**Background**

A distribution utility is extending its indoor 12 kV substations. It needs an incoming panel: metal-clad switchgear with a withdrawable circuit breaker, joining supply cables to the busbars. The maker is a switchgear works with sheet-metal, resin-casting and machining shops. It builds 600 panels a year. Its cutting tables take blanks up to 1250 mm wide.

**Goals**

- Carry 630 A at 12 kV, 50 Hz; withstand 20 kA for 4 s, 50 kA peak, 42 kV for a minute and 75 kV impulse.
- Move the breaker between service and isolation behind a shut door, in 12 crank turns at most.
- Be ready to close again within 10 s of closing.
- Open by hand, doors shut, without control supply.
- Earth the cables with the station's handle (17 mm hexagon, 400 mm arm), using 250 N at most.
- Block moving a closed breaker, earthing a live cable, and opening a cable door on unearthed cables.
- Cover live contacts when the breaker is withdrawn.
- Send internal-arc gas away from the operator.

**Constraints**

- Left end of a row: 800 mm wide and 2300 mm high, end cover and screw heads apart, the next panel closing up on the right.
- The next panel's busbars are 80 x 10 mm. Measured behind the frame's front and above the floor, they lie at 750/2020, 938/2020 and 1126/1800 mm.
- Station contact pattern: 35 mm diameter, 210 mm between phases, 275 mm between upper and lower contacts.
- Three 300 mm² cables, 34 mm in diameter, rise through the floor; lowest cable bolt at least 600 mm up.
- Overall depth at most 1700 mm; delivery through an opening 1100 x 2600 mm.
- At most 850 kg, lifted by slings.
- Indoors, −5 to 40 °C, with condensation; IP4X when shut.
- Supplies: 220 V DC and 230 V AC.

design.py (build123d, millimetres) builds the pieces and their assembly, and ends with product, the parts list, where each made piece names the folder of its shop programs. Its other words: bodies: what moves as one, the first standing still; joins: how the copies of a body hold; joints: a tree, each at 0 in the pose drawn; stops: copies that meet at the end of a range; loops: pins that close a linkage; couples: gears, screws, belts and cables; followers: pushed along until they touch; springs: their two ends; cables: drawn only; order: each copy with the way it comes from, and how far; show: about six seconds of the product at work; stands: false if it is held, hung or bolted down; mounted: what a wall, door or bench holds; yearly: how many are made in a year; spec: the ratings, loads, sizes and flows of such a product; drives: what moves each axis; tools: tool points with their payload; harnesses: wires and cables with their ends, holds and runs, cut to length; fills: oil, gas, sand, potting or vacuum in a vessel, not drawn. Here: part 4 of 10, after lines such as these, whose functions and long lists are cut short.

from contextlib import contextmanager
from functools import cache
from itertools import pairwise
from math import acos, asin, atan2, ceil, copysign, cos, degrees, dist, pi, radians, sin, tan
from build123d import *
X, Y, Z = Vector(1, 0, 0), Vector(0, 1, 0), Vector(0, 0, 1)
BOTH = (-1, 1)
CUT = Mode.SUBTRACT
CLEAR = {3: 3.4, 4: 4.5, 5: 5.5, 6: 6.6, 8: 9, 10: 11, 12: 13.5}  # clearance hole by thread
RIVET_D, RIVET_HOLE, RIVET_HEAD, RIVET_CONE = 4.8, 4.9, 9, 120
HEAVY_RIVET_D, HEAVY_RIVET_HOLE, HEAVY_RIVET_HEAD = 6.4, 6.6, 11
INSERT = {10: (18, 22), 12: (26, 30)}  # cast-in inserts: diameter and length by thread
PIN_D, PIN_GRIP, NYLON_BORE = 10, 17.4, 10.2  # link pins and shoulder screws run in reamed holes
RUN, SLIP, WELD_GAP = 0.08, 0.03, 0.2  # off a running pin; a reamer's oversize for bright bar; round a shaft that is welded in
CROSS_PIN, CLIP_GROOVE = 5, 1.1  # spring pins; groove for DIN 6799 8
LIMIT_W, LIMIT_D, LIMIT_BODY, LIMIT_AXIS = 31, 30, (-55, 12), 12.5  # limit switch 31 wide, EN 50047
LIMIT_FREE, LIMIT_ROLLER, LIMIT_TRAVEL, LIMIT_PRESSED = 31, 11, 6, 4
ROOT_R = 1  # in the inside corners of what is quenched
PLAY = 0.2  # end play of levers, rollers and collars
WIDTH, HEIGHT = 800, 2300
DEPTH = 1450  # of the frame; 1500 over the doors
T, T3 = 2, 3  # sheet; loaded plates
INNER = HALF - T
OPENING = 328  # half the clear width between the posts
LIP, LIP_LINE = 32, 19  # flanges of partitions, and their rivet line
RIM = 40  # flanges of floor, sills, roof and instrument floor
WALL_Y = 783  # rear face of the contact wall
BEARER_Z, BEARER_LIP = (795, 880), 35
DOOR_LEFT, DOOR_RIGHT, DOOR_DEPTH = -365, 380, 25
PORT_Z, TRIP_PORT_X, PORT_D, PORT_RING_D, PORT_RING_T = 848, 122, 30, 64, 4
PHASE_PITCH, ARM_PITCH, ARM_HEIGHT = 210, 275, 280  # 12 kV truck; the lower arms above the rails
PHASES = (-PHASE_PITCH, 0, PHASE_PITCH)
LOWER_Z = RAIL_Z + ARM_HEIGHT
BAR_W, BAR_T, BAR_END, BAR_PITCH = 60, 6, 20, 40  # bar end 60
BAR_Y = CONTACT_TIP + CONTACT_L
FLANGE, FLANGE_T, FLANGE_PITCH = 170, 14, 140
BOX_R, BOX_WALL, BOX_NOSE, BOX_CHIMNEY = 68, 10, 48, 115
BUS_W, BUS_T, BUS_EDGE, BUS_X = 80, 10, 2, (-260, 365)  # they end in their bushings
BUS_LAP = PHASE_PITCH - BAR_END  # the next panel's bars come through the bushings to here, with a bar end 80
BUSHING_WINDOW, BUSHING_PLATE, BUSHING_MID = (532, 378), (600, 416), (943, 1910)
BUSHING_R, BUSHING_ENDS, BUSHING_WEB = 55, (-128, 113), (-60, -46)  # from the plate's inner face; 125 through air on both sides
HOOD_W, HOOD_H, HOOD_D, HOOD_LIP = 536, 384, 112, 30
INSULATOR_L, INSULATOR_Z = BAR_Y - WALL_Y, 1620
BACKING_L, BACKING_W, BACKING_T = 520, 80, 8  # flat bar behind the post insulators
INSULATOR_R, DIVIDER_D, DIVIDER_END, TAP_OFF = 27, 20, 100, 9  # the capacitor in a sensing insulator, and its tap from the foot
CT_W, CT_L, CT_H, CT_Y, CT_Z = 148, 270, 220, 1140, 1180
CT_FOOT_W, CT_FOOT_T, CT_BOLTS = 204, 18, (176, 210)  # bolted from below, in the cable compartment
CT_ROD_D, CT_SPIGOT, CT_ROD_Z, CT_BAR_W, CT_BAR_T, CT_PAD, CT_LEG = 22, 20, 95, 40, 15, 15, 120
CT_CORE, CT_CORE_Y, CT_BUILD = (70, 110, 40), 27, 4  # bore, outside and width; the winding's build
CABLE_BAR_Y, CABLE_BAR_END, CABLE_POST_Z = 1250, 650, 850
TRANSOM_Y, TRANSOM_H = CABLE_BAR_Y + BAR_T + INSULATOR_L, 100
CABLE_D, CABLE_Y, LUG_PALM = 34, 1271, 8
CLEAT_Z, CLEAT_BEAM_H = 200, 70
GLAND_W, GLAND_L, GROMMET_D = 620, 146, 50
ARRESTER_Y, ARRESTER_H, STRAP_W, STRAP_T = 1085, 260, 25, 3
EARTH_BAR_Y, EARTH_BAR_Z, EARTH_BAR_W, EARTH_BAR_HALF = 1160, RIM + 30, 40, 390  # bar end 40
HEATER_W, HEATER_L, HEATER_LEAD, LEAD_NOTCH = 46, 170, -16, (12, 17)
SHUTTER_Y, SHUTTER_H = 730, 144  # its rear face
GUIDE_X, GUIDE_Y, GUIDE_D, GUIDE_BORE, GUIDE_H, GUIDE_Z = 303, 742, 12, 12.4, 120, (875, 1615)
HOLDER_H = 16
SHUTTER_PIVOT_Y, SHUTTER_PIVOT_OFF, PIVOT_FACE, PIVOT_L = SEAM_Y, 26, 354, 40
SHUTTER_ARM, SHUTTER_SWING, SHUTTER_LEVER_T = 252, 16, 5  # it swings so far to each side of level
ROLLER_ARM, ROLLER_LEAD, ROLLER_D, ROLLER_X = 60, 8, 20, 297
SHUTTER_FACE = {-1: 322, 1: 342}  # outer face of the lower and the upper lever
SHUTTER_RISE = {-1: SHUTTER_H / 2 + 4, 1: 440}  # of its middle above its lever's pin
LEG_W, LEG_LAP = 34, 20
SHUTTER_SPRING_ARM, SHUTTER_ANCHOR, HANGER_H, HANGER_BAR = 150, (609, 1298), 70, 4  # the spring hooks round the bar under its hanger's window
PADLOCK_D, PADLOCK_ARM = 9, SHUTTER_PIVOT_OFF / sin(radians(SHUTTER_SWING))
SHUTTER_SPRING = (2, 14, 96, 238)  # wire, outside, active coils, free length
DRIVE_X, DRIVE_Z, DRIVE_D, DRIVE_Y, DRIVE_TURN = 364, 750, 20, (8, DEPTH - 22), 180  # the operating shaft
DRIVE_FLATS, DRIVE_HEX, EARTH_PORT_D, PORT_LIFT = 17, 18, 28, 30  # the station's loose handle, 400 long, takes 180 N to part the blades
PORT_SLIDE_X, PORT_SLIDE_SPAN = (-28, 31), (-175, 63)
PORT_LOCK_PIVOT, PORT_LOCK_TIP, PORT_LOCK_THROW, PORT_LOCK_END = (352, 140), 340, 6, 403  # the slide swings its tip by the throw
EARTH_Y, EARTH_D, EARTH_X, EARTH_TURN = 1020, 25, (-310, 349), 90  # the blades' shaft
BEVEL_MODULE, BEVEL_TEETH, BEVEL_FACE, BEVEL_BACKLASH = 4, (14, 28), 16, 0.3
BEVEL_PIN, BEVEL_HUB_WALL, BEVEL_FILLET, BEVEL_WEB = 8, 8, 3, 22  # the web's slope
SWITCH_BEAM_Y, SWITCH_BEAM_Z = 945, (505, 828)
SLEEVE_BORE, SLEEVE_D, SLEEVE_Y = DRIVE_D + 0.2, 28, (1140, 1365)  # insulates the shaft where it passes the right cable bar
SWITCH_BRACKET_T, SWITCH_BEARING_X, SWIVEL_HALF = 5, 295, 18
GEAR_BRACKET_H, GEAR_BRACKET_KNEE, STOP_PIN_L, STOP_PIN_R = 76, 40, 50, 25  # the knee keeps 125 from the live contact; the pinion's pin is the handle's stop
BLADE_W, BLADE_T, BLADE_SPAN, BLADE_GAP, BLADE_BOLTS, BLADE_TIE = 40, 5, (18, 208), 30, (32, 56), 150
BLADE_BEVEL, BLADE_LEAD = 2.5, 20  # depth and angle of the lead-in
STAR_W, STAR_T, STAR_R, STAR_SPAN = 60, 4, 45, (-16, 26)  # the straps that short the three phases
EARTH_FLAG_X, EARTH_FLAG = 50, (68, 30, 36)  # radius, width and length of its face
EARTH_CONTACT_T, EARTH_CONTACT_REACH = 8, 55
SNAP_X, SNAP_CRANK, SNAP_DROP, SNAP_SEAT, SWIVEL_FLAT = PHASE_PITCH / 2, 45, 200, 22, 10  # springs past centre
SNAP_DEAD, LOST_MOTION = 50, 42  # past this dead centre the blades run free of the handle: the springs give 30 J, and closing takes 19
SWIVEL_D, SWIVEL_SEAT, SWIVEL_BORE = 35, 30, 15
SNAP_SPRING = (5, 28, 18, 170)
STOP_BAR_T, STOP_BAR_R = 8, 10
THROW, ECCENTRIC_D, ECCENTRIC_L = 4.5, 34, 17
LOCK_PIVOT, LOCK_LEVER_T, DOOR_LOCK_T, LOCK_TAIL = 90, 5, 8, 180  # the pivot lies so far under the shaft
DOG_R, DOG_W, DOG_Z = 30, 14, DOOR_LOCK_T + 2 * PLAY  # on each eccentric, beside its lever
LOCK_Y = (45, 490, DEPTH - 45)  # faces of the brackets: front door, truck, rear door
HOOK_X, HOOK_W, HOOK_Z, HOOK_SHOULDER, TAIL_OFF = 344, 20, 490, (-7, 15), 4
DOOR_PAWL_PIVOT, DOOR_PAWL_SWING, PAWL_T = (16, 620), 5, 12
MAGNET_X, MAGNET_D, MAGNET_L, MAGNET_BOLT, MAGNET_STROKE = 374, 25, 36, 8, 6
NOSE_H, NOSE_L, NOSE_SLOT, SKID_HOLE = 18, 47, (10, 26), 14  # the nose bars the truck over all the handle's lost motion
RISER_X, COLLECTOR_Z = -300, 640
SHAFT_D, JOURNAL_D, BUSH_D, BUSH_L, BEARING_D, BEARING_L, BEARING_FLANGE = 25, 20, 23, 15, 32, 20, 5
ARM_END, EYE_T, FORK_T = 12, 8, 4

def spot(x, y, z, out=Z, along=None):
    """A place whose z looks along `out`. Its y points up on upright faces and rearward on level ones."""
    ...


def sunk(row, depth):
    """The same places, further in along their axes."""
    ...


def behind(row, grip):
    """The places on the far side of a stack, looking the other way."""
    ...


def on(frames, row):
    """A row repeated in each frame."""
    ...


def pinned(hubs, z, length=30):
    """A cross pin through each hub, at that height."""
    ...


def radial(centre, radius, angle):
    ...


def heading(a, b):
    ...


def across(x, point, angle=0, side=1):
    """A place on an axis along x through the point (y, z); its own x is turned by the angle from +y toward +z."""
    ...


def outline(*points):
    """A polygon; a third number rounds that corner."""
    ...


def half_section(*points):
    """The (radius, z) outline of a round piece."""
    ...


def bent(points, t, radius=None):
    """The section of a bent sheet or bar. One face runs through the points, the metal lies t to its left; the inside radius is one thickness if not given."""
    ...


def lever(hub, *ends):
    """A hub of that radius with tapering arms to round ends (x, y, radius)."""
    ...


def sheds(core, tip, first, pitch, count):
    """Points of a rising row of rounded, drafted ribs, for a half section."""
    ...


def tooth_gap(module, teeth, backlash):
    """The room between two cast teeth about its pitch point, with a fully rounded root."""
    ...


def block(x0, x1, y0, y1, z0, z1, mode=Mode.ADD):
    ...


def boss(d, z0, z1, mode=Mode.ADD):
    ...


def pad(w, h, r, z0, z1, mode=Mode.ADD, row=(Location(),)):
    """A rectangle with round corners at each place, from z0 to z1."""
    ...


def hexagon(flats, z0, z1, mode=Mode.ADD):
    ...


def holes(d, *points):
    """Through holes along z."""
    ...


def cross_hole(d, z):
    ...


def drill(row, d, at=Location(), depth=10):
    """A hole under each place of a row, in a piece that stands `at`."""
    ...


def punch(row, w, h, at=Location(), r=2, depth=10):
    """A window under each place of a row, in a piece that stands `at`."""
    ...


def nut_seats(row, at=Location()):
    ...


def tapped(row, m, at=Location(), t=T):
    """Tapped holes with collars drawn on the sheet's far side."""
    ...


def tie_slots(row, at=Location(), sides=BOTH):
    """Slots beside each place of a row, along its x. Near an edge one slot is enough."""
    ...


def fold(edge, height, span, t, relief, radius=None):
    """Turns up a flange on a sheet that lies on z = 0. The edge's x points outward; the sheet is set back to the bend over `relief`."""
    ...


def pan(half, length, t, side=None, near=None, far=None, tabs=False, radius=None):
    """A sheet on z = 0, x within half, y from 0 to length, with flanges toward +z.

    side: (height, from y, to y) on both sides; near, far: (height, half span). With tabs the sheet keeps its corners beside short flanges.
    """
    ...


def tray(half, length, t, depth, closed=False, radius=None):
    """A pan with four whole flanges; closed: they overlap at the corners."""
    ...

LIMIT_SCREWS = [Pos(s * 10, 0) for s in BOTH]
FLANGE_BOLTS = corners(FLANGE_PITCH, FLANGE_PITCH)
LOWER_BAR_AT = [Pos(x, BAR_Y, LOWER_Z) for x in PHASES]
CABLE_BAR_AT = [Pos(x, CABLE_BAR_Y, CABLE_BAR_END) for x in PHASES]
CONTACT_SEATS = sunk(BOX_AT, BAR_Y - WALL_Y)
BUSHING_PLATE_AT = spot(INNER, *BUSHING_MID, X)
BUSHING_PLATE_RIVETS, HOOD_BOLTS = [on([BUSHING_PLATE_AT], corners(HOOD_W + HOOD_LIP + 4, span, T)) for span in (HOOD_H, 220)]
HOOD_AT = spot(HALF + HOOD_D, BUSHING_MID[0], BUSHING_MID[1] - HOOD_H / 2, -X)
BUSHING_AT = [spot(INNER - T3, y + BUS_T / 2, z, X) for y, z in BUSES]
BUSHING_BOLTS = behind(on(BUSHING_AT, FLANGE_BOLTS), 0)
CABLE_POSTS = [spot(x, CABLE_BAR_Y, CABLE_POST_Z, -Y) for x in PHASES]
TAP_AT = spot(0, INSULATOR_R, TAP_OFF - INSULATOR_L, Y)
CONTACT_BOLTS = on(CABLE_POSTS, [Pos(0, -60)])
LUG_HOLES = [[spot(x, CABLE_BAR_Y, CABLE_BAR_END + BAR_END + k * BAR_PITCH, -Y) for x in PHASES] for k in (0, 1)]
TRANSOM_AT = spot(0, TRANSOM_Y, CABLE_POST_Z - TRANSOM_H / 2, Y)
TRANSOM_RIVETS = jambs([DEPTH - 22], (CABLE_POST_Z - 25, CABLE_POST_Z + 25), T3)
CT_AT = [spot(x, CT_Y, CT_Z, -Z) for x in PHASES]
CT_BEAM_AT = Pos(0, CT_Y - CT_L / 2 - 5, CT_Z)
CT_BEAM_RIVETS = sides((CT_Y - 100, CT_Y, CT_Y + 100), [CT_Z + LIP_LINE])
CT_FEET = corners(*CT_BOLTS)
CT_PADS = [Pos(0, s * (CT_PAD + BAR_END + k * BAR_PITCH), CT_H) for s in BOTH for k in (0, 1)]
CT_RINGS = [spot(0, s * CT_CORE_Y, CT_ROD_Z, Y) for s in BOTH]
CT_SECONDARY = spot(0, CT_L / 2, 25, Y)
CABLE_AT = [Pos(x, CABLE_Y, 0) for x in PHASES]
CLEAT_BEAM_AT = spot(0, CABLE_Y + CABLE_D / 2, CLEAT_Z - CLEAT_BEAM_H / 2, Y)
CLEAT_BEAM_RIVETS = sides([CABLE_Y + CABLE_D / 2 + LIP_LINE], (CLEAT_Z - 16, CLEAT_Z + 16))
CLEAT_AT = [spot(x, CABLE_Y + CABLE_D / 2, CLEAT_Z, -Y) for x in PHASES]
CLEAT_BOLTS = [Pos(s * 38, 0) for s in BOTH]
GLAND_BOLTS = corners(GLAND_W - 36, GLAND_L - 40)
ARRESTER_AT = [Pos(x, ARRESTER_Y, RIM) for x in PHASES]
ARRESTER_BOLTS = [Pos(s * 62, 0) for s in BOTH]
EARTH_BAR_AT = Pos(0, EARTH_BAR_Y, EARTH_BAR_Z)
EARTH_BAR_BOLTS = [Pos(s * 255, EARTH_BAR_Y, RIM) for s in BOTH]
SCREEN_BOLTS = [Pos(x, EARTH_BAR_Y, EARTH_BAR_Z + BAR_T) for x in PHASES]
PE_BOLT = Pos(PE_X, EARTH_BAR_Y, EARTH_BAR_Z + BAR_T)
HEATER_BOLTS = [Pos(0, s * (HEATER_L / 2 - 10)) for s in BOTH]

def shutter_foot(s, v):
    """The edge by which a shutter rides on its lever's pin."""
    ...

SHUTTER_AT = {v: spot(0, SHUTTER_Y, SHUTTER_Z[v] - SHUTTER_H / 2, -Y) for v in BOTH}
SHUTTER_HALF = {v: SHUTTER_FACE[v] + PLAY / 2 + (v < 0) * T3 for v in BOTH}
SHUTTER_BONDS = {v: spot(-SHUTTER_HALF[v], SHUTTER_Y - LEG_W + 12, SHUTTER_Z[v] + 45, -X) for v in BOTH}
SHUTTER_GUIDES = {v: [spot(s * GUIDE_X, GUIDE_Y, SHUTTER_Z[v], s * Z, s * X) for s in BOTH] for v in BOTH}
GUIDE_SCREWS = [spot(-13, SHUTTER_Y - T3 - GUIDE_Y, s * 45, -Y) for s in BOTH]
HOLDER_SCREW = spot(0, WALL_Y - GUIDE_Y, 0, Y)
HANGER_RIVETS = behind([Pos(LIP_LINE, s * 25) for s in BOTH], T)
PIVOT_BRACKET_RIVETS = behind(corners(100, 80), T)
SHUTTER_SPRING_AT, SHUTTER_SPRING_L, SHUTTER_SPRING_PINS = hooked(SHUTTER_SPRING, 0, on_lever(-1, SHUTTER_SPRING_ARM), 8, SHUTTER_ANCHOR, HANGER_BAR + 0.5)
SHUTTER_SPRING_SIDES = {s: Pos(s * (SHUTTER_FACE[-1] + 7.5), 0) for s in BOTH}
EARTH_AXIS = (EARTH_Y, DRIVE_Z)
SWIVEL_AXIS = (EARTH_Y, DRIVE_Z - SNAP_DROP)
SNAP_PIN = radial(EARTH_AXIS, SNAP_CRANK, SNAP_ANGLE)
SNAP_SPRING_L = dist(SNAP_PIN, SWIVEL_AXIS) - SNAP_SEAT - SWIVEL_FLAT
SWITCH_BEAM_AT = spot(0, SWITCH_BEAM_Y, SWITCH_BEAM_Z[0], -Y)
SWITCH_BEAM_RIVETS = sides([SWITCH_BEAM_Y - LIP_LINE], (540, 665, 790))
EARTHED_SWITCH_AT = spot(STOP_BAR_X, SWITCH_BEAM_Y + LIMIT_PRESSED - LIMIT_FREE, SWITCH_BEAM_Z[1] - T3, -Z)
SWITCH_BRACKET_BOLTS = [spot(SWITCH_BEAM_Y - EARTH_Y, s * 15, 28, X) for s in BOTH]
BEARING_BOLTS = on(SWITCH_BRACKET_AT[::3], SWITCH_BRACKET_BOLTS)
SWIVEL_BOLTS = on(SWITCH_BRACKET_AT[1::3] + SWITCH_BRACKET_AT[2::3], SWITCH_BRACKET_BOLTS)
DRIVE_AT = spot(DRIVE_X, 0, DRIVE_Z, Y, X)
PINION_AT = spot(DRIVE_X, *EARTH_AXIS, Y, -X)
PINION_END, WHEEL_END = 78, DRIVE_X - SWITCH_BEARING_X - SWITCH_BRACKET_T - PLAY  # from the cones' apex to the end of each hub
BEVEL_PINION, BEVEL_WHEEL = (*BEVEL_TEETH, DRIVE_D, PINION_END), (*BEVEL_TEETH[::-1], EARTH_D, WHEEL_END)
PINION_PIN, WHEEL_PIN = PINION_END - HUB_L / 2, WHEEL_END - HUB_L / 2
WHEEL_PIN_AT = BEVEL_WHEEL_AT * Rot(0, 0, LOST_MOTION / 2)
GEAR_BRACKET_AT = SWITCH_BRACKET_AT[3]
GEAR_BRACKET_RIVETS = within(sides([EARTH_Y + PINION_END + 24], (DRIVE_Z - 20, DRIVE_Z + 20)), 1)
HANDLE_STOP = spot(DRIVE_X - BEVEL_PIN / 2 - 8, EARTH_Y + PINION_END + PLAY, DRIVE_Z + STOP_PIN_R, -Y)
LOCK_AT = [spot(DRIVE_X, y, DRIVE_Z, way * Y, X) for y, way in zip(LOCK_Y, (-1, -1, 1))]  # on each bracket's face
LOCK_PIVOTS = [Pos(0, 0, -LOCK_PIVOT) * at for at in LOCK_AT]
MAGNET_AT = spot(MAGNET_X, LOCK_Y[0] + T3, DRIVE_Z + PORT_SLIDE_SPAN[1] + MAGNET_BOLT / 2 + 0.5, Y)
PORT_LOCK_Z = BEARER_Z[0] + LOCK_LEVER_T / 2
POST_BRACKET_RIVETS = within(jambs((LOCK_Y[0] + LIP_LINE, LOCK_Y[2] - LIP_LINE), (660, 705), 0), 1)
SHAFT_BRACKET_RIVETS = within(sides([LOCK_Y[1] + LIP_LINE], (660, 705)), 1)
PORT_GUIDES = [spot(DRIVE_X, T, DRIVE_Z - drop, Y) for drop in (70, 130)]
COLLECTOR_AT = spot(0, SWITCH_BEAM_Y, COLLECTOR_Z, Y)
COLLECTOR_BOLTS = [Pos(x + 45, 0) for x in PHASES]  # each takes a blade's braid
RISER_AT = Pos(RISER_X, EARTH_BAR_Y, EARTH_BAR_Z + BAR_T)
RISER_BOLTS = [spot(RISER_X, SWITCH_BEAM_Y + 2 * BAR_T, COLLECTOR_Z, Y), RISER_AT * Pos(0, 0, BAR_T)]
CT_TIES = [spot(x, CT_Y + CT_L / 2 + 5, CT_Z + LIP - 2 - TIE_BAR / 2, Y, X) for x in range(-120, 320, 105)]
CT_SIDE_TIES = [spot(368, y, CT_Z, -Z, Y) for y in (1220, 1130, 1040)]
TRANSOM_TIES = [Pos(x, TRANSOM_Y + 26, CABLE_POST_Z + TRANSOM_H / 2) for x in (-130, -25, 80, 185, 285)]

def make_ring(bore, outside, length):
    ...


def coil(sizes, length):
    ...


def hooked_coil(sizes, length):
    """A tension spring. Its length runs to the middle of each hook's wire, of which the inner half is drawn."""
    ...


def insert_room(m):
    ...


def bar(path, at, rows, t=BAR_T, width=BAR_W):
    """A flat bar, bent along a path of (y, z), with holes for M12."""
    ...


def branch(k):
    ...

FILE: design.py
def make_branch_bar_l1():
    return branch(0)


def make_branch_bar_l2():
    return branch(1)


def make_branch_bar_l3():
    return branch(2)


def busbar(k):
    with BuildPart() as p:
        pad(BUS_W, BUS_T, BUS_EDGE, *BUS_X, row=[spot(0, 0, 0, X)])
        holes(CLEAR[12], *[(x, s * BAR_PITCH / 2) for x in {PHASES[k], BUS_LAP + BAR_END, BUS_LAP + BAR_END + BAR_PITCH} for s in BOTH])
    return p.part


def make_busbar_l1():
    return busbar(0)


def make_busbar_l2():
    return busbar(1)


def make_busbar_l3():
    return busbar(2)


def make_busbar_hood():
    """Earthed steel over the bushings, until the next panel is bolted on in its place."""
    half, brim = HOOD_W / 2, HOOD_D - T
    with BuildPart() as p:
        tray(half, HOOD_H, T, HOOD_D, True)
        for s in BOTH:
            block(s * half, s * (half - T), 0, HOOD_H, brim - 10, HOOD_D, CUT)
            extrude(Plane.XZ * bent([(s * half, brim - 10), (s * half, brim), (s * (half + HOOD_LIP), brim)], s * T), HOOD_H, dir=Y)
        drill(sunk(HOOD_BOLTS, -T), CLEAR[8], HOOD_AT)
    return p.part


def make_wall_bushing():
    """Shedded on both sides of the wall. The slot in its web takes the busbar, and beside it the next panel's."""
    (inner, outer), r, bore = BUSHING_ENDS, BUSHING_R, BUSHING_R - 10
    ribs = [*sheds(r, r + 10, inner + 20, 20, 4), *sheds(r, r + 10, outer - 80, 20, 4)]
    with BuildPart() as p:
        revolve(half_section((bore + 2, inner, 3), (r, inner, 3), *ribs, (r, outer, 3), (bore + 2, outer, 3), (bore, BUSHING_WEB[1]), (0, BUSHING_WEB[1]), (0, BUSHING_WEB[0]), (bore, BUSHING_WEB[0])))
        with BuildSketch():
            RectangleRounded(FLANGE, FLANGE, 14)
            Circle(r - 2, mode=CUT)
        extrude(amount=-FLANGE_T)
        pad(2 * BUS_T + 0.6, BUS_W + 0.6, 2, *BUSHING_WEB, CUT)
        holes(CLEAR[8], *FLANGE_BOLTS)
    return p.part


def make_bushing_plate():
    """Lies inside the side sheet, so that the next panel closes up."""
    with BuildPart() as p:
        pad(*BUSHING_PLATE, 12, -T3, 0)
        drill(BUSHING_PLATE_RIVETS, RIVET_HOLE, BUSHING_PLATE_AT)
        drill(behind(BUSHING_AT, 0), 2 * BUSHING_R + 24, BUSHING_PLATE_AT)
        tapped(BUSHING_BOLTS + sunk(HOOD_BOLTS, T), 8, BUSHING_PLATE_AT, T3)
    return p.part


INSULATOR_ENDS = [Location(), *behind([Location()], INSULATOR_L)]


def insulator():
    revolve(half_section((0, -INSULATOR_L), (INSULATOR_R, -INSULATOR_L, 2), *sheds(INSULATOR_R, 40, 22 - INSULATOR_L, 20, 6), (INSULATOR_R, 0, 2), (0, 0)))
    add([at * insert_room(12) for at in INSULATOR_ENDS], mode=CUT)


def make_post_insulator():
    with BuildPart() as p:
        insulator()
    return p.part


def make_insulator_backing():
    """Takes the post insulators' fault moment off the contact wall's sheet."""
    with BuildPart() as p:
        block(-BACKING_L / 2, BACKING_L / 2, -BACKING_W / 2, BACKING_W / 2, 0, BACKING_T)
        holes(CLEAR[12], *[(x, 0) for x in PHASES])
    return p.part


@cache
def make_capacitor_rod():
    """Hangs on the live insert; its lead passes the earthed one and ends in a terminal."""
    tap, lead, head = TAP_OFF - INSULATOR_L, INSULATOR_R - 8, -INSERT[12][1]
    with BuildPart() as p:
        revolve(half_section((0, -DIVIDER_END), (DIVIDER_D / 2, -DIVIDER_END, 3), (DIVIDER_D / 2, head - 8, 3), (3, head - 8), (3, head), (0, head)))
        extrude(Plane.YZ * bent([(0, 6 - DIVIDER_END), (lead, 6 - DIVIDER_END), (lead, tap)], 1), 1.5, both=True)
        with Locations(TAP_AT):
            boss(8, -10, 3)
    return p.part


def make_sensing_insulator():
    """A post insulator whose capacitor feeds the voltage indicator."""
    with BuildPart() as p:
        insulator()
        add(make_capacitor_rod(), mode=CUT)
    return p.part


def make_transom():
    with BuildPart() as p:
        tray(OPENING, TRANSOM_H, T3, DEPTH - TRANSOM_Y)
        drill(TRANSOM_RIVETS, RIVET_HOLE, TRANSOM_AT)
        drill(sunk(CABLE_POSTS, INSULATOR_L), CLEAR[12], TRANSOM_AT)
        tie_slots(TRANSOM_TIES, TRANSOM_AT)
    return p.part


def make_transformer_beam():
    with BuildPart() as p:
        tray(INNER, CT_L + 10, T3, LIP - 2)
        drill(CT_BEAM_RIVETS, RIVET_HOLE, CT_BEAM_AT)
        tapped(on(CT_AT, CT_FEET), 8, CT_BEAM_AT, T3)
        tie_slots(CT_TIES, CT_BEAM_AT, [1])
        tie_slots(CT_SIDE_TIES, CT_BEAM_AT)
    return p.part


@cache
def make_transformer_terminal():
    with BuildPart() as p:
        extrude(Plane.YZ * bent([(CT_LEG, CT_ROD_Z - 22), (CT_LEG, CT_H), (CT_PAD, CT_H)], CT_BAR_T), CT_BAR_W / 2, both=True)
        drill(CT_PADS, 12, depth=CT_BAR_T)
        drill([spot(0, CT_LEG, CT_ROD_Z, Y)], CT_SPIGOT, depth=CT_BAR_T)
    return p.part


@cache
def make_transformer_rod():
    with BuildPart() as p:
        boss(CT_ROD_D, CT_BAR_T - CT_LEG, CT_LEG - CT_BAR_T)
        boss(CT_SPIGOT - 0.1, -CT_LEG, CT_LEG)
    return p.part


@cache
def make_transformer_core():
    with BuildPart() as p:
        boss(CT_CORE[1], -CT_CORE[2] / 2, CT_CORE[2] / 2)
        holes(CT_CORE[0])
    return p.part


def winding_section():
    inside, outside, half = CT_CORE[0] / 2 - CT_BUILD, CT_CORE[1] / 2 + CT_BUILD, CT_CORE[2] / 2 + CT_BUILD
    return half_section(*[(r, z, CT_BUILD) for r, z in ((inside, -half), (outside, -half), (outside, half), (inside, half))])


@cache
def make_transformer_winding():
    with BuildPart() as p:
        revolve(winding_section())
        block(CT_CORE[1] / 2 - 1, CT_CORE[1], -3, 3, -15, 15, CUT)  # between its first and last turn
        add(make_transformer_core(), mode=CUT)
    return p.part


def lead_sleeve(mode):
    """Takes the windings' ends to the secondary terminals."""
    pad(16, 10, 2, -CT_L / 2 - CT_CORE_Y, -10, mode, [CT_SECONDARY * Pos(0, 8)])


def make_secondary_block():
    with BuildPart() as p:
        lead_sleeve(Mode.ADD)
        add([ring * make_transformer_winding() for ring in CT_RINGS], mode=CUT)
        pad(84, 22, 3, -14, 4, row=[CT_SECONDARY])
        with Locations(CT_SECONDARY), GridLocations(20, 0, 4, 1):
            boss(9, 4, 8)
    return p.part


def make_transformer_body():
    flank = [(CT_FOOT_W / 2, 0), (CT_FOOT_W / 2, CT_FOOT_T, 3), (CT_W / 2, CT_FOOT_T, 3), (CT_W / 2, 50), (CT_W / 2 - 7, 58), *sheds(CT_W / 2 - 7, CT_W / 2, 130, 18, 4), (CT_W / 2 - 12, CT_H - 1, 10)]
    with BuildPart() as p:
        extrude(Plane.XZ * outline(*flank, *[(-q[0], *q[1:]) for q in flank[::-1]]), CT_L / 2, both=True)
        for s in BOTH:
            extrude(Plane.YZ * bent([(s * CT_LEG, CT_ROD_Z - 22), (s * CT_LEG, CT_H), (s * CT_PAD, CT_H)], s * CT_BAR_T), CT_BAR_W / 2, both=True, mode=CUT)
        drill([spot(0, CT_LEG, CT_ROD_Z, Y)], CT_ROD_D, depth=2 * CT_LEG)
        drill(CT_PADS, 12.5, depth=CT_BAR_T + 5)
        for part in (make_transformer_winding(), make_transformer_core()):
            add([ring * part for ring in CT_RINGS], mode=CUT)
        pad(84, 22, 3, -14, 0, CUT, [CT_SECONDARY])
        lead_sleeve(CUT)
        holes(CLEAR[8], *CT_FEET)
    return p.part


def make_lower_bar():
    under = CT_Z - CT_H - BAR_T
    with BuildPart() as p:
        bar([(BAR_Y, LOWER_Z + BAR_END), (BAR_Y, under), (CT_Y - CT_PAD, under)], LOWER_BAR_AT[1], CONTACT_SEATS + on(CT_AT, CT_PADS))
    return p.part


def make_cable_bar():
    under = CT_Z - CT_H - BAR_T
    with BuildPart() as p:
        bar([(CT_Y + CT_PAD, under), (CABLE_BAR_Y, under), (CABLE_BAR_Y, CABLE_BAR_END)], CABLE_BAR_AT[1], on(CT_AT, CT_PADS) + CABLE_POSTS + CONTACT_BOLTS + sum(LUG_HOLES, []))
    return p.part


def make_arrester():
    with BuildPart() as p:
        revolve(half_section((0, 0), (28, 0), *sheds(28, 46, 45, 26, 8), (28, ARRESTER_H, 6), (0, ARRESTER_H)))
        pad(150, 60, 8, 0, T3)
        holes(CLEAR[8], *ARRESTER_BOLTS)
        boss(8, ARRESTER_H - 20, ARRESTER_H, CUT)
    return p.part


def make_arrester_strap():
    top, bow = RIM + ARRESTER_H, ARRESTER_Y + 40
    with BuildPart() as p:
        bar([(CABLE_BAR_Y, CABLE_BAR_END + 38), (CABLE_BAR_Y, CABLE_BAR_END - 30), (bow, top + 80), (bow, top), (ARRESTER_Y - 15, top)], CABLE_BAR_AT[1], LUG_HOLES[0], -STRAP_T, STRAP_W)
        drill(sunk(ARRESTER_AT, -ARRESTER_H - STRAP_T), CLEAR[8], CABLE_BAR_AT[1])
    return p.part


def make_cable_end():
    """The last length of a supply cable, with its stress tube and sheds."""
    r, top = CABLE_D / 2, CABLE_BAR_END - 50
    with BuildPart() as p:
        revolve(half_section((0, 6), (r, 6), (r, 330), (r + 2, 340), (r + 2, 420), *sheds(r, r + 16, 450, 30, 3), (r, top - 10), (r - 3, top), (0, top)))
        boss(20, top - 30, top, CUT)
    return p.part


def make_cable_lug():
    palm = CABLE_BAR_Y + BAR_T - CABLE_Y
    with BuildPart() as p:
        boss(20, CABLE_BAR_END - 80, CABLE_BAR_END - 50)
        boss(28, CABLE_BAR_END - 50, CABLE_BAR_END - 2)
        block(-20, 20, palm, palm + LUG_PALM, CABLE_BAR_END - 16, CABLE_BAR_END + 2 * BAR_END + BAR_PITCH)
        drill(sum(LUG_HOLES, []), 13, CABLE_AT[1], 20)  # lug M12
    return p.part


def make_cleat_beam():
    with BuildPart() as p:
        tray(INNER, CLEAT_BEAM_H, T, LIP)
        drill(CLEAT_BEAM_RIVETS, RIVET_HOLE, CLEAT_BEAM_AT)
        tapped(on(CLEAT_AT, CLEAT_BOLTS), 8, CLEAT_BEAM_AT)
    return p.part


def make_cable_cleat():
    r = CABLE_D / 2
    with BuildPart() as p:
        extrude(Plane.XZ * bent([(-52, 0), (-r, 0), (-r, CABLE_D), (r, CABLE_D), (r, 0), (52, 0)], T3), 15, both=True)
        holes(CLEAR[8], *CLEAT_BOLTS)
    return p.part


def make_gland_plate():
    with BuildPart() as p:
        pad(GLAND_W, GLAND_L, 6, 0, T3)
        holes(CLEAR[6], *GLAND_BOLTS)
        holes(GROMMET_D, *[(x, 0) for x in PHASES])
    return p.part


def make_cable_grommet():
    r = GROMMET_D / 2
    with BuildPart() as p:
        revolve(half_section((CABLE_D / 2, -4), (r + 1.5, -4), (r + 1.5, 0), (r, 0), (r, T3), (r + 5, T3), (r + 5, T3 + 4), (CABLE_D / 2 + 2, 35), (CABLE_D / 2, 35)))
    return p.part


def make_earth_bar():
    with BuildPart() as p:
        block(-EARTH_BAR_HALF, EARTH_BAR_HALF, -EARTH_BAR_W / 2, EARTH_BAR_W / 2, 0, BAR_T)
        holes(CLEAR[12], *[(s * (EARTH_BAR_HALF - BAR_END - k * BAR_PITCH), 0) for s in BOTH for k in (0, 1)], (RISER_X, 0))
        holes(CLEAR[8], *[(at.position.X, 0) for at in EARTH_BAR_BOLTS])
        drill([*SCREEN_BOLTS, PE_BOLT], 8, EARTH_BAR_AT)
    return p.part


def make_heater():
    with BuildPart() as p:
        pad(HEATER_W, HEATER_L, 4, 0, T)
        block(-HEATER_W / 2, HEATER_W / 2, 22 - HEATER_L / 2, HEATER_L / 2 - 22, 0, 34)
        with GridLocations(8.5, 0, 5, 1):
            block(-3, 3, -HEATER_L, HEATER_L, 16, 34, CUT)
        holes(CLEAR[6], *HEATER_BOLTS)
    return p.part

# ---- Pieces: shutters


def pin_slot(foot, at=Location()):
    """By this the left lever's pin also pulls a shutter down, and holds it there."""
    punch([foot * Pos(0, -4.25, T3)], LEG_W - 14, 8.5, at, 3, T3)


def shutter(v):
    """The lower one rides on its side flanges, the upper one on legs."""
    at, half = SHUTTER_AT[v], SHUTTER_HALF[v]
    with BuildPart() as p:
        pan(half, SHUTTER_H, T3, (LEG_W, 0, SHUTTER_H))
        if v < 0:  # the left flange runs on round its pin
            block(-half, 4 * T3 - half, 0, 4 * T3, 0, 2 * T3, CUT)
            block(-half, T3 - half, -LEG_LAP, 3 * T3, 0, LEG_W)
            pin_slot(shutter_foot(-1, v), at)
        drill(on(SHUTTER_GUIDES[v], GUIDE_SCREWS), CLEAR[5], at)
        drill([SHUTTER_BONDS[v]], 5, at)
    return p.part


def make_lower_shutter():
    return shutter(-1)


def make_upper_shutter():
    return shutter(1)


def make_shutter_backing():
    with BuildPart() as p:
        pad(2 * (PHASE_PITCH + BOX_R + 2), SHUTTER_H, 4, -T, 0, row=[Pos(0, SHUTTER_H / 2)])
    return p.part


def make_shutter_guide():
    with BuildPart() as p:
        block(-20, 10, SHUTTER_Y - GUIDE_Y, 12, -GUIDE_H / 2, GUIDE_H / 2)
        holes(GUIDE_BORE)
        drill(GUIDE_SCREWS, 5, depth=30)
    return p.part


def make_guide_rod():
    with BuildPart() as p:
        boss(GUIDE_D, 0, GUIDE_Z[1] - GUIDE_Z[0])
    return p.part


def make_rod_holder():
    with BuildPart() as p:
        block(-10, 10, -10, WALL_Y - T3 - GUIDE_Y, -HOLDER_H / 2, HOLDER_H / 2)
        holes(GUIDE_D + 0.1)
        drill([HOLDER_SCREW], 6, depth=21)
        drill([spot(10, 0, 0, X)], 5)
    return p.part


def make_pivot_bracket():
    high = INNER - PIVOT_FACE - T3
    with BuildPart() as p:
        extrude(Plane.XZ * bent([(-64, 0), (-27, 0), (-27, high), (27, high), (27, 0), (64, 0)], T3), 55, both=True)
        holes(8.2, *[(0, v * SHUTTER_PIVOT_OFF) for v in BOTH])
        drill(PIVOT_BRACKET_RIVETS, RIVET_HOLE)
    return p.part


def make_shutter_lever():
    """With the shutters shut, the holes of upper and lower lever line up: a padlock through the left pair holds both."""
    with BuildPart() as p:
        extrude(lever(16, (SHUTTER_ARM, 0, 7)), SHUTTER_LEVER_T / 2, both=True)
        holes(ROLLER_D + 0.1)
        holes(8, radial((0, 0), ROLLER_ARM, -ROLLER_LEAD))
        holes(6, (SHUTTER_SPRING_ARM, 0), (SHUTTER_ARM, 0))
        holes(PADLOCK_D, (PADLOCK_ARM, 0))
    return p.part


def make_lever_hub():
    return make_ring(PIN_D, ROLLER_D, PIVOT_L - 2 * PLAY)


def make_short_roller():
    return make_ring(NYLON_BORE, ROLLER_D, SHUTTER_FACE[-1] - SHUTTER_LEVER_T - ROLLER_X - 2 * PLAY)


def make_long_roller():
    return make_ring(NYLON_BORE, ROLLER_D, SHUTTER_FACE[1] - SHUTTER_LEVER_T - ROLLER_X - 2 * PLAY)


def link(length, radius, hole, t):
    with BuildPart() as p:
        extrude(lever(radius, (length, 0, radius)), t / 2, both=True)
        holes(hole, (0, 0), (length, 0))
    return p.part


def make_shutter_leg():
    with BuildPart() as p:
        block(-LEG_W / 2, LEG_W / 2, -LEG_LAP, SHUTTER_RISE[1], 0, T3)
        pin_slot(Location())  # the right leg stands on its plain end
    return p.part


def make_spring_hanger():
    reach, half = INNER - SHUTTER_SPRING_SIDES[1].position.X, HANGER_H / 2
    with BuildPart() as p:
        extrude(Plane.XZ * bent([(-T3 / 2, reach + 8), (-T3 / 2, 0), (LIP, 0)], T3), half, both=True)
        extrude(Plane.YZ * outline((half, LIP_LINE), (half, reach + 8), (20 - half, reach + 8)), T3, both=True, mode=CUT)
        punch([spot(T3 / 2, HANGER_BAR + 4 - half, reach, X)], 8, 8, r=1)
        drill(HANGER_RIVETS, RIVET_HOLE)
    return p.part


def make_shutter_spring():
    return hooked_coil(SHUTTER_SPRING, SHUTTER_SPRING_L)


# ---- Pieces: earthing switch


def make_switch_beam():
    with BuildPart() as p:
        tray(INNER, SWITCH_BEAM_Z[1] - SWITCH_BEAM_Z[0], T3, RIM)
        drill(SWITCH_BEAM_RIVETS, RIVET_HOLE, SWITCH_BEAM_AT)
        nut_seats(BEARING_BOLTS + on([COLLECTOR_AT], COLLECTOR_BOLTS), SWITCH_BEAM_AT)
        tapped(SWIVEL_BOLTS, 8, SWITCH_BEAM_AT, T3)
        punch([spot(EARTH_FLAG_X + EARTH_FLAG[2] / 2, SWITCH_BEAM_Y, DRIVE_Z, Y)], 44, 44, SWITCH_BEAM_AT, 4)  # shows the flags to the cable door's window
        drill(sunk([DRIVE_AT], -SWITCH_BEAM_Y), DRIVE_D + 0.3, SWITCH_BEAM_AT)
        drill(RISER_BOLTS[:1], CLEAR[12], SWITCH_BEAM_AT, 20)
        drill(on([EARTHED_SWITCH_AT], LIMIT_SCREWS), 4, SWITCH_BEAM_AT)
        punch([EARTHED_SWITCH_AT * spot(0, LIMIT_FREE, LIMIT_AXIS, Y)], 16, 5, SWITCH_BEAM_AT)  # for the switch's roller
    return p.part


def make_switch_bracket():
    foot = SWITCH_BEAM_Y - EARTH_Y
    with BuildPart() as p:
        extrude(Plane.XZ * bent([(foot, 42), (foot, 0), (26, 0)], SWITCH_BRACKET_T), 28, both=True)
        chamfer(p.edges().filter_by(Axis.Z).group_by(Axis.X)[-1], 12)
        holes(EARTH_D + 0.2)
        drill(sunk(SWITCH_BRACKET_BOLTS, -SWITCH_BRACKET_T), CLEAR[8])
    return p.part


def make_gear_bracket():
    """Bears both shafts right behind their bevel gears, and spans from the switch beam to the side sheet."""
    t, foot, wall = SWITCH_BRACKET_T, SWITCH_BEAM_Y - EARTH_Y, INNER - SWITCH_BEARING_X - SWITCH_BRACKET_T
    back = PINION_END + PLAY + t
    with BuildPart() as p:
        extrude(Plane.XZ * bent([(foot, 42), (foot, 0), (GEAR_BRACKET_KNEE, 0), (back, back - GEAR_BRACKET_KNEE), (back, wall), (back + LIP, wall)], t), GEAR_BRACKET_H / 2, both=True)
        holes(EARTH_D + 0.2)
        drill(sunk([PINION_AT], -back), DRIVE_D + 0.2, GEAR_BRACKET_AT)
        drill(sunk(SWITCH_BRACKET_BOLTS, -t), CLEAR[8])
        drill(GEAR_BRACKET_RIVETS, HEAVY_RIVET_HOLE, GEAR_BRACKET_AT)
        drill([HANDLE_STOP], 10, GEAR_BRACKET_AT)
    return p.part


def make_blade_shaft():
    with BuildPart() as p:
        boss(EARTH_D, *EARTH_X)
        drill(pinned([WHEEL_PIN_AT], WHEEL_PIN), BEVEL_PIN, across(0, EARTH_AXIS), 30)
    return p.part


def make_blade_hub():
    with BuildPart() as p:
        block(-BLADE_W / 2, BLADE_BOLTS[1] + 14, -BLADE_W / 2, BLADE_W / 2, -BLADE_GAP / 2, BLADE_GAP / 2)
        holes(EARTH_D + SLIP)
        holes(CLEAR[8], *[(x, 0) for x in BLADE_BOLTS])
    return p.part


def earthing_blade_blank():
    (root, tip), half = BLADE_SPAN, BLADE_W / 2
    with BuildPart() as p:
        extrude(outline((root, -half, 3), (tip, -half, 12), (tip, half, 12), (root, half, 3)), BLADE_T)
        holes(CLEAR[8], *[(x, 0) for x in (*BLADE_BOLTS, BLADE_TIE)])
    return p.part


def make_earthing_blade():
    """Its inner face, toward -z, is bevelled to run onto the contact."""
    blank, half, run = earthing_blade_blank(), BLADE_W / 2, BLADE_BEVEL / tan(radians(BLADE_LEAD))
    with BuildPart() as p:  # straight, as it stands on the contact; open, the springs bend its tip 0.9 inward
        add(blank)
        for s in BOTH:
            extrude(Plane.YZ * outline((s * half, 0), (s * half, BLADE_BEVEL), (s * (half - run), 0)), BLADE_SPAN[1], dir=X, mode=CUT)
    return p.part


def make_star_strap():
    """Joins two phases' blades, so that the three flexes share only the current to earth."""
    (leg, bridge), half = STAR_SPAN, (PHASE_PITCH - BLADE_GAP) / 2 - BLADE_T
    with BuildPart() as p:
        extrude(Plane.YZ * bent([(leg, -half), (bridge, -half), (bridge, half), (leg, half)], STAR_T), STAR_W / 2, both=True)
        holes(CLEAR[8], *[(x - STAR_R, 0) for x in BLADE_BOLTS])
    return p.part


def flag(radius, width, length, bore=SHAFT_D + WELD_GAP, hub=40):
    """An arm on a shaft, its end bent over to show in a window."""
    extrude(Plane.XZ * bent([(0, 0), (radius, 0), (radius, length)], T), width / 2, both=True)
    boss(hub, 0, T)
    holes(bore)


def make_earthing_flag():
    with BuildPart() as p:
        flag(*EARTH_FLAG)
    return p.part


def make_earthing_contact():
    under = DRIVE_Z - EARTH_CONTACT_T / 2
    with BuildPart() as p:
        bar([(CABLE_BAR_Y, CABLE_POST_Z + BAR_END), (CABLE_BAR_Y, under), (CABLE_BAR_Y - EARTH_CONTACT_REACH, under)], CABLE_BAR_AT[1], CABLE_POSTS + CONTACT_BOLTS, -EARTH_CONTACT_T, BLADE_GAP)
    return p.part


def make_stop_bar():
    """Its ends strike the beam, open and closed. It is welded on its inner face only: the outer one runs against the bracket."""
    reach = (EARTH_Y - SWITCH_BEAM_Y - STOP_BAR_R) / cos(radians(EARTH_TURN / 2))
    with BuildPart() as p:
        extrude(lever(22, (reach, 0, STOP_BAR_R), (-reach, 0, STOP_BAR_R)), STOP_BAR_T / 2, both=True)
        holes(EARTH_D + WELD_GAP)
    return p.part


def arm(length, t, hole=PIN_D):
    """A lever to be welded on a 25 shaft."""
    with BuildPart() as p:
        extrude(lever(20, (length, 0, ARM_END)), t / 2, both=True)
        holes(SHAFT_D + WELD_GAP)
        if hole:
            holes(hole, (length, 0))
    return p.part


def make_snap_crank():
    return arm(SNAP_CRANK, FORK_T)


def make_snap_rod():
    end = dist(SNAP_PIN, SWIVEL_AXIS) + 22
    half = [(-11, 11, 9), (8, 11), (SNAP_SEAT - 6, 15), (SNAP_SEAT, 15), (SNAP_SEAT, 6), (end, 6, 3)]
    with BuildPart() as p:
        extrude(outline(*half, *[(q[0], -q[1], *q[2:]) for q in half[::-1]]), EYE_T / 2, both=True)
        holes(PIN_D)
    return p.part


def make_snap_swivel():
    with BuildPart() as p:
        boss(EARTH_D, -SWIVEL_HALF - 8, SWIVEL_HALF + 8)
        chamfer(p.edges().filter_by(GeomType.CIRCLE), 1)
        boss(SWIVEL_D, PLAY - SWIVEL_HALF, SWIVEL_HALF - PLAY)
        block(-20, -SWIVEL_FLAT, -20, 20, -SWIVEL_SEAT / 2, SWIVEL_SEAT / 2, CUT)
        drill([spot(20, 0, 0, X)], SWIVEL_BORE, depth=40)
    return p.part


def make_snap_spring():
    return coil(SNAP_SPRING, SNAP_SPRING_L)


def pitch_cone(teeth, mate):
    """The outer end of a bevel gear's pitch line, and the way from there to its tips."""
    pitch = Vector(BEVEL_MODULE * teeth / 2, 0, BEVEL_MODULE * mate / 2)
    return pitch, Vector(pitch.Z, 0, -pitch.X).normalized()


def bevel_casting(teeth, mate, bore, end):
    """Straight teeth that run out beyond the back cone; the apex of the cones lies at the origin."""
    pitch, outward = pitch_cone(teeth, mate)
    tip, under, small, large = pitch + outward * BEVEL_MODULE, pitch - outward * 2 * BEVEL_MODULE, 1 - BEVEL_FACE / pitch.length, 1.05
    dish, toe, heel, skirt = under * small, tip * small, tip * large, under * large
    with BuildPart() as gap:
        loft([Plane(pitch * k, outward, pitch) * tooth_gap(BEVEL_MODULE * k, teeth / outward.X, BEVEL_BACKLASH * k) for k in (small - 0.02, large + 0.02)], ruled=True)
    with BuildPart() as p:
        revolve(half_section((0, dish.Z), (dish.X, dish.Z, ROOT_R), *[(q.X, q.Z) for q in (toe, heel, skirt)], (skirt.X, end), (0, end)))
        with PolarLocations(0, teeth, 180 / teeth):
            add(gap.part, mode=CUT)
    return p.part


def bevel_back(teeth, mate, bore, end):
    """Back cone, web and hub of a bevel gear, as (radius, z). The wheel's web thickens toward the hub, which feeds it."""
    (pitch, outward), hub = pitch_cone(teeth, mate), bore / 2 + BEVEL_HUB_WALL
    rim, back = pitch + outward * 2 * BEVEL_MODULE, pitch - outward * 2.25 * BEVEL_MODULE
    slope = tan(radians(BEVEL_WEB)) if teeth > mate else -outward.Z / outward.X
    return [(rim.X, rim.Z), (back.X, back.Z), (hub, back.Z + (back.X - hub) * slope, BEVEL_FILLET), (hub, end)]


def bevel_gear(teeth, mate, bore, end, fit):
    casting, back = bevel_casting(teeth, mate, bore, end), bevel_back(teeth, mate, bore, end)
    with BuildPart() as p:
        add(casting)
        revolve(half_section(*back, (back[0][0] + 10, end), (back[0][0] + 10, back[0][1])), mode=CUT)
        holes(bore + fit)
    return p.part


def make_bevel_pinion():
    gear = bevel_gear(*BEVEL_PINION, SLIP)
    with BuildPart() as p:
        add(gear)
        cross_hole(BEVEL_PIN, PINION_PIN)
    return p.part


def pin_windows():
    """The room in which each end of the blade shaft's pin swings; both widen outward."""
    half = BEVEL_PIN / 2 + PLAY
    flank = [radial(radial((0, 0), r, 90 - LOST_MOTION / 2), BEVEL_PIN / 2, -LOST_MOTION / 2) for r in (EARTH_D / 2 - 1.5, 4 * EARTH_D)]
    with BuildPart() as p:
        extrude(Pos(0, 0, WHEEL_PIN) * outline(*flank, *[(-x, y) for x, y in flank[::-1]]), half, both=True)
        fillet(p.edges().filter_by(Axis.X, reverse=True).filter_by(Axis.Z, reverse=True), BEVEL_PIN / 2)
    return [Rot(0, 0, turn) * p.part for turn in (0, 180)]


def make_bevel_wheel():
    """Loose on the blade shaft. It takes the shaft's pin to the springs' dead centre, and there lets it run ahead."""
    gear, windows = bevel_gear(*BEVEL_WHEEL, RUN), pin_windows()
    with BuildPart() as p:
        add(gear)
        add(windows, mode=CUT)
    return p.part


def make_operating_shaft():
    with BuildPart() as p:
        boss(DRIVE_D, DRIVE_Y[0] + DRIVE_HEX, DRIVE_Y[1])
        hexagon(DRIVE_FLATS, DRIVE_Y[0], DRIVE_Y[0] + DRIVE_HEX)  # for the earthing handle
        drill(pinned([PINION_AT], PINION_PIN), BEVEL_PIN, DRIVE_AT, 30)
        drill(pinned(LOCK_AT, ECCENTRIC_L - 5), CROSS_PIN, DRIVE_AT, 30)
    return p.part


def make_shaft_sleeve():
    return make_ring(SLEEVE_BORE, SLEEVE_D, SLEEVE_Y[1] - SLEEVE_Y[0])


def make_eccentric():
    """Once the blades are closed, its dog stands over the door's pawl."""
    with BuildPart() as p:
        with BuildSketch(Plane.XY.offset(DOG_Z)):
            with Locations((THROW, 0)):
                Circle(ECCENTRIC_D / 2)
            Rectangle(DOG_R, DOG_W, align=(Align.MIN, Align.CENTER))
            fillet(vertices().group_by(Axis.X)[-2], 5.5)
            fillet(vertices().group_by(Axis.X)[-1], 1)
        extrude(amount=ECCENTRIC_L - DOG_Z)
        with Locations((THROW, 0)):
            boss(ECCENTRIC_D, PLAY, ECCENTRIC_L)
        holes(DRIVE_D + SLIP)
        cross_hole(CROSS_PIN, ECCENTRIC_L - 5)
    return p.part


def make_door_pawl():
    """The shut door's hook holds it aside. With the door open it falls under the dog, and the earthing switch can't be opened."""
    y, z = DOOR_PAWL_PIVOT
    top, toe, back = DRIVE_Z - DOG_W / 2 - 1.5 - z, HOOK_Z - z, LOCK_Y[0] - DOOR_LOCK_T - 1 - y
    with BuildPart() as p:
        extrude(outline((back - 12, top, 1), (-11, 8, 10), (-11, -8, 10), (2, -30, 10), (2, toe + 20, 10), (4 - y, toe + 6, 5), (4 - y, toe - 6, 5), (8, toe - 6, 5), (back, toe + 30, 10), (back, top, 1)), PAWL_T / 2, both=True)
        holes(PIN_D + PLAY)
    return p.part


def make_blocking_magnet():
    with BuildPart() as p:
        boss(MAGNET_D, 0, MAGNET_L)
        boss(12, -T3 - 7, 0)
        boss(MAGNET_BOLT + 0.1, -T3 - 7, MAGNET_L - 8, CUT)
    return p.part


def make_magnet_bolt():
    """Sprung out over the port slide. The magnet draws it only while the voltage indicator finds the cable dead."""
    with BuildPart() as p:
        boss(MAGNET_BOLT, 0.5 - LOCK_Y[0] - T3, MAGNET_L - 8 - MAGNET_STROKE)
    return p.part


def shaft_bracket(k, wall):
    """Bears the operating shaft and a lock lever; its flange lies on the wall at that x."""
    at, s = LOCK_AT[k], 1 if wall > DRIVE_X else -1
    up, edge = Plane(at).y_dir.Z, wall - DRIVE_X
    with BuildPart() as p:
        block(edge, -s * 26, -up * (LOCK_PIVOT + 20), up * 26, -T3, 0)
        flange, span = fold(Pos(edge, -up * 67) * Rot(0, 0, 90 - 90 * s) * Rot(180, 0, 0), LIP, 86, T3, WIDTH)
        extrude(flange, span / 2, both=True)
        if k == 0:  # an ear for the blocking magnet
            with Locations(at.inverse() * MAGNET_AT):
                block(MAGNET_X - DRIVE_X - 26, 12, -45, 14, -T3, 0)
            drill([MAGNET_AT], 12.2, at)
        holes(DRIVE_D + 0.3)
        drill([LOCK_PIVOTS[k]], 6, at)
        drill(POST_BRACKET_RIVETS + SHAFT_BRACKET_RIVETS, RIVET_HOLE, at)
    return p.part


def make_front_shaft_bracket():
    return shaft_bracket(0, OPENING + T)


def make_middle_shaft_bracket():
    return shaft_bracket(1, INNER)


def make_rear_shaft_bracket():
    return shaft_bracket(2, OPENING + T)


def lock_lever(bolt, t=DOOR_LOCK_T):
    """The eccentric runs in its slot and swings its bolt."""
    with BuildPart() as p:
        extrude(lever(12, (0, LOCK_PIVOT + THROW, ECCENTRIC_D / 2 + 8)), t / 2, both=True)
        extrude(bolt, t / 2, both=True)
        with BuildSketch(), Locations((0, LOCK_PIVOT)):
            SlotCenterToCenter(2 * THROW + 1, ECCENTRIC_D + 0.2, rotation=90)
        extrude(amount=t, both=True, mode=CUT)
        holes(8.2)
    return p.part


def make_door_lock_lever():
    return lock_lever(lever(16, (TAIL_OFF, -LOCK_TAIL, 7)))


def make_truck_lock_lever():
    """Its nose stands behind the truck's buffer, and is borne by the slot in the rail."""
    under, top = [PORT_Z - DRIVE_Z + LOCK_PIVOT + s * NOSE_H / 2 for s in BOTH]
    return lock_lever(outline((12, LOCK_PIVOT), (9, top, 8), (-NOSE_L, top, 3), (-NOSE_L, under, 3), (-9, under, 4), (-12, LOCK_PIVOT)))


def make_door_hook():
    notch, (side, shoulder) = LOCK_Y[0] - DOOR_LOCK_T - 2, HOOK_SHOULDER
    with BuildPart() as p:
        extrude(outline((0, shoulder, 1), (side, shoulder, 1), (side, -3, 3), (-22, -12), (-22, T - DOOR_DEPTH), (HOOK_W + 11, T - DOOR_DEPTH), (HOOK_W + 11, -12), (HOOK_W, -3, 3), (HOOK_W, notch), (6, notch, 1), (6, LOCK_Y[0] + 1, 1), (HOOK_W, LOCK_Y[0] + 1), (HOOK_W, LOCK_Y[0] + 13, 5), (0, LOCK_Y[0] + 13, 5)), LOCK_LEVER_T / 2, both=True)
    return p.part


def make_port_slide():
    """Lifted by its knob, it falls shut again. Its slanted slot swings the port lock."""
    with BuildPart() as p:
        pad(PORT_SLIDE_X[1] - PORT_SLIDE_X[0], PORT_SLIDE_SPAN[1] - PORT_SLIDE_SPAN[0], 3, 0, T, row=[Pos(sum(PORT_SLIDE_X) / 2, sum(PORT_SLIDE_SPAN) / 2)])
        with BuildSketch(), Locations((DRIVE_X - PORT_LOCK_TIP - PORT_LOCK_THROW / 2, PORT_LOCK_Z - DRIVE_Z - PORT_LIFT / 2)):
            SlotCenterToCenter(PORT_LIFT + 3, LOCK_LEVER_T + 2.5, rotation=heading((0, 0), (PORT_LOCK_THROW, PORT_LIFT)))
        extrude(amount=T, mode=CUT)
        holes(EARTH_PORT_D, (0, -PORT_LIFT))
        holes(4.1, (0, -5))
        with BuildSketch(), Locations(*[(0, at.position.Z - DRIVE_Z - PORT_LIFT / 2) for at in PORT_GUIDES]):
            SlotCenterToCenter(PORT_LIFT - 0.2, 8.2, rotation=90)
        extrude(amount=T, mode=CUT)
    return p.part


def make_port_lock():
    """Lies in the right bearer. As the port opens, its nose enters the skid's hole; unless the truck stands in test, the skid stops it, and the handle can't go in."""
    (x, y), t = PORT_LOCK_PIVOT, LOCK_LEVER_T
    tip, end, nose = PORT_LOCK_TIP - x, PORT_LOCK_END - y, PORT_Z - BEARER_Z[0]
    with BuildPart() as p:
        extrude(outline((tip - t / 2, -y), (tip + t / 2, -y), (tip + t / 2, 6 - y, 2), (2, 20 - y), (13, 0), (6, end - 30), (-6, end - 30), (-13, 0), (-13, 20 - y), (tip - t / 2, 6 - y)), t)
        extrude(Plane.YZ * bent([(end - 30, 0), (end, 0), (end, nose + 4)], t, 8), 6, both=True)
        block(OPENING - T3 / 2 - x, 0, end - t, end, nose - 4, nose + 4)
        holes(8.2)
    return p.part


def make_earth_collector():
    with BuildPart() as p:
        block(-PHASE_PITCH, BAR_END - RISER_X, -EARTH_BAR_W / 2, EARTH_BAR_W / 2, 0, BAR_T)
        holes(CLEAR[8], *COLLECTOR_BOLTS)
        drill(RISER_BOLTS[:1], CLEAR[12], COLLECTOR_AT, 20)
    return p.part


def make_earth_riser():
    foot = EARTH_BAR_Z + BAR_T
    with BuildPart() as p:
        bar([(SWITCH_BEAM_Y + BAR_T, COLLECTOR_Z + BAR_END), (SWITCH_BEAM_Y + BAR_T, foot), (EARTH_BAR_Y + BAR_END, foot)], RISER_AT, RISER_BOLTS, BAR_T, 30)
    return p.part
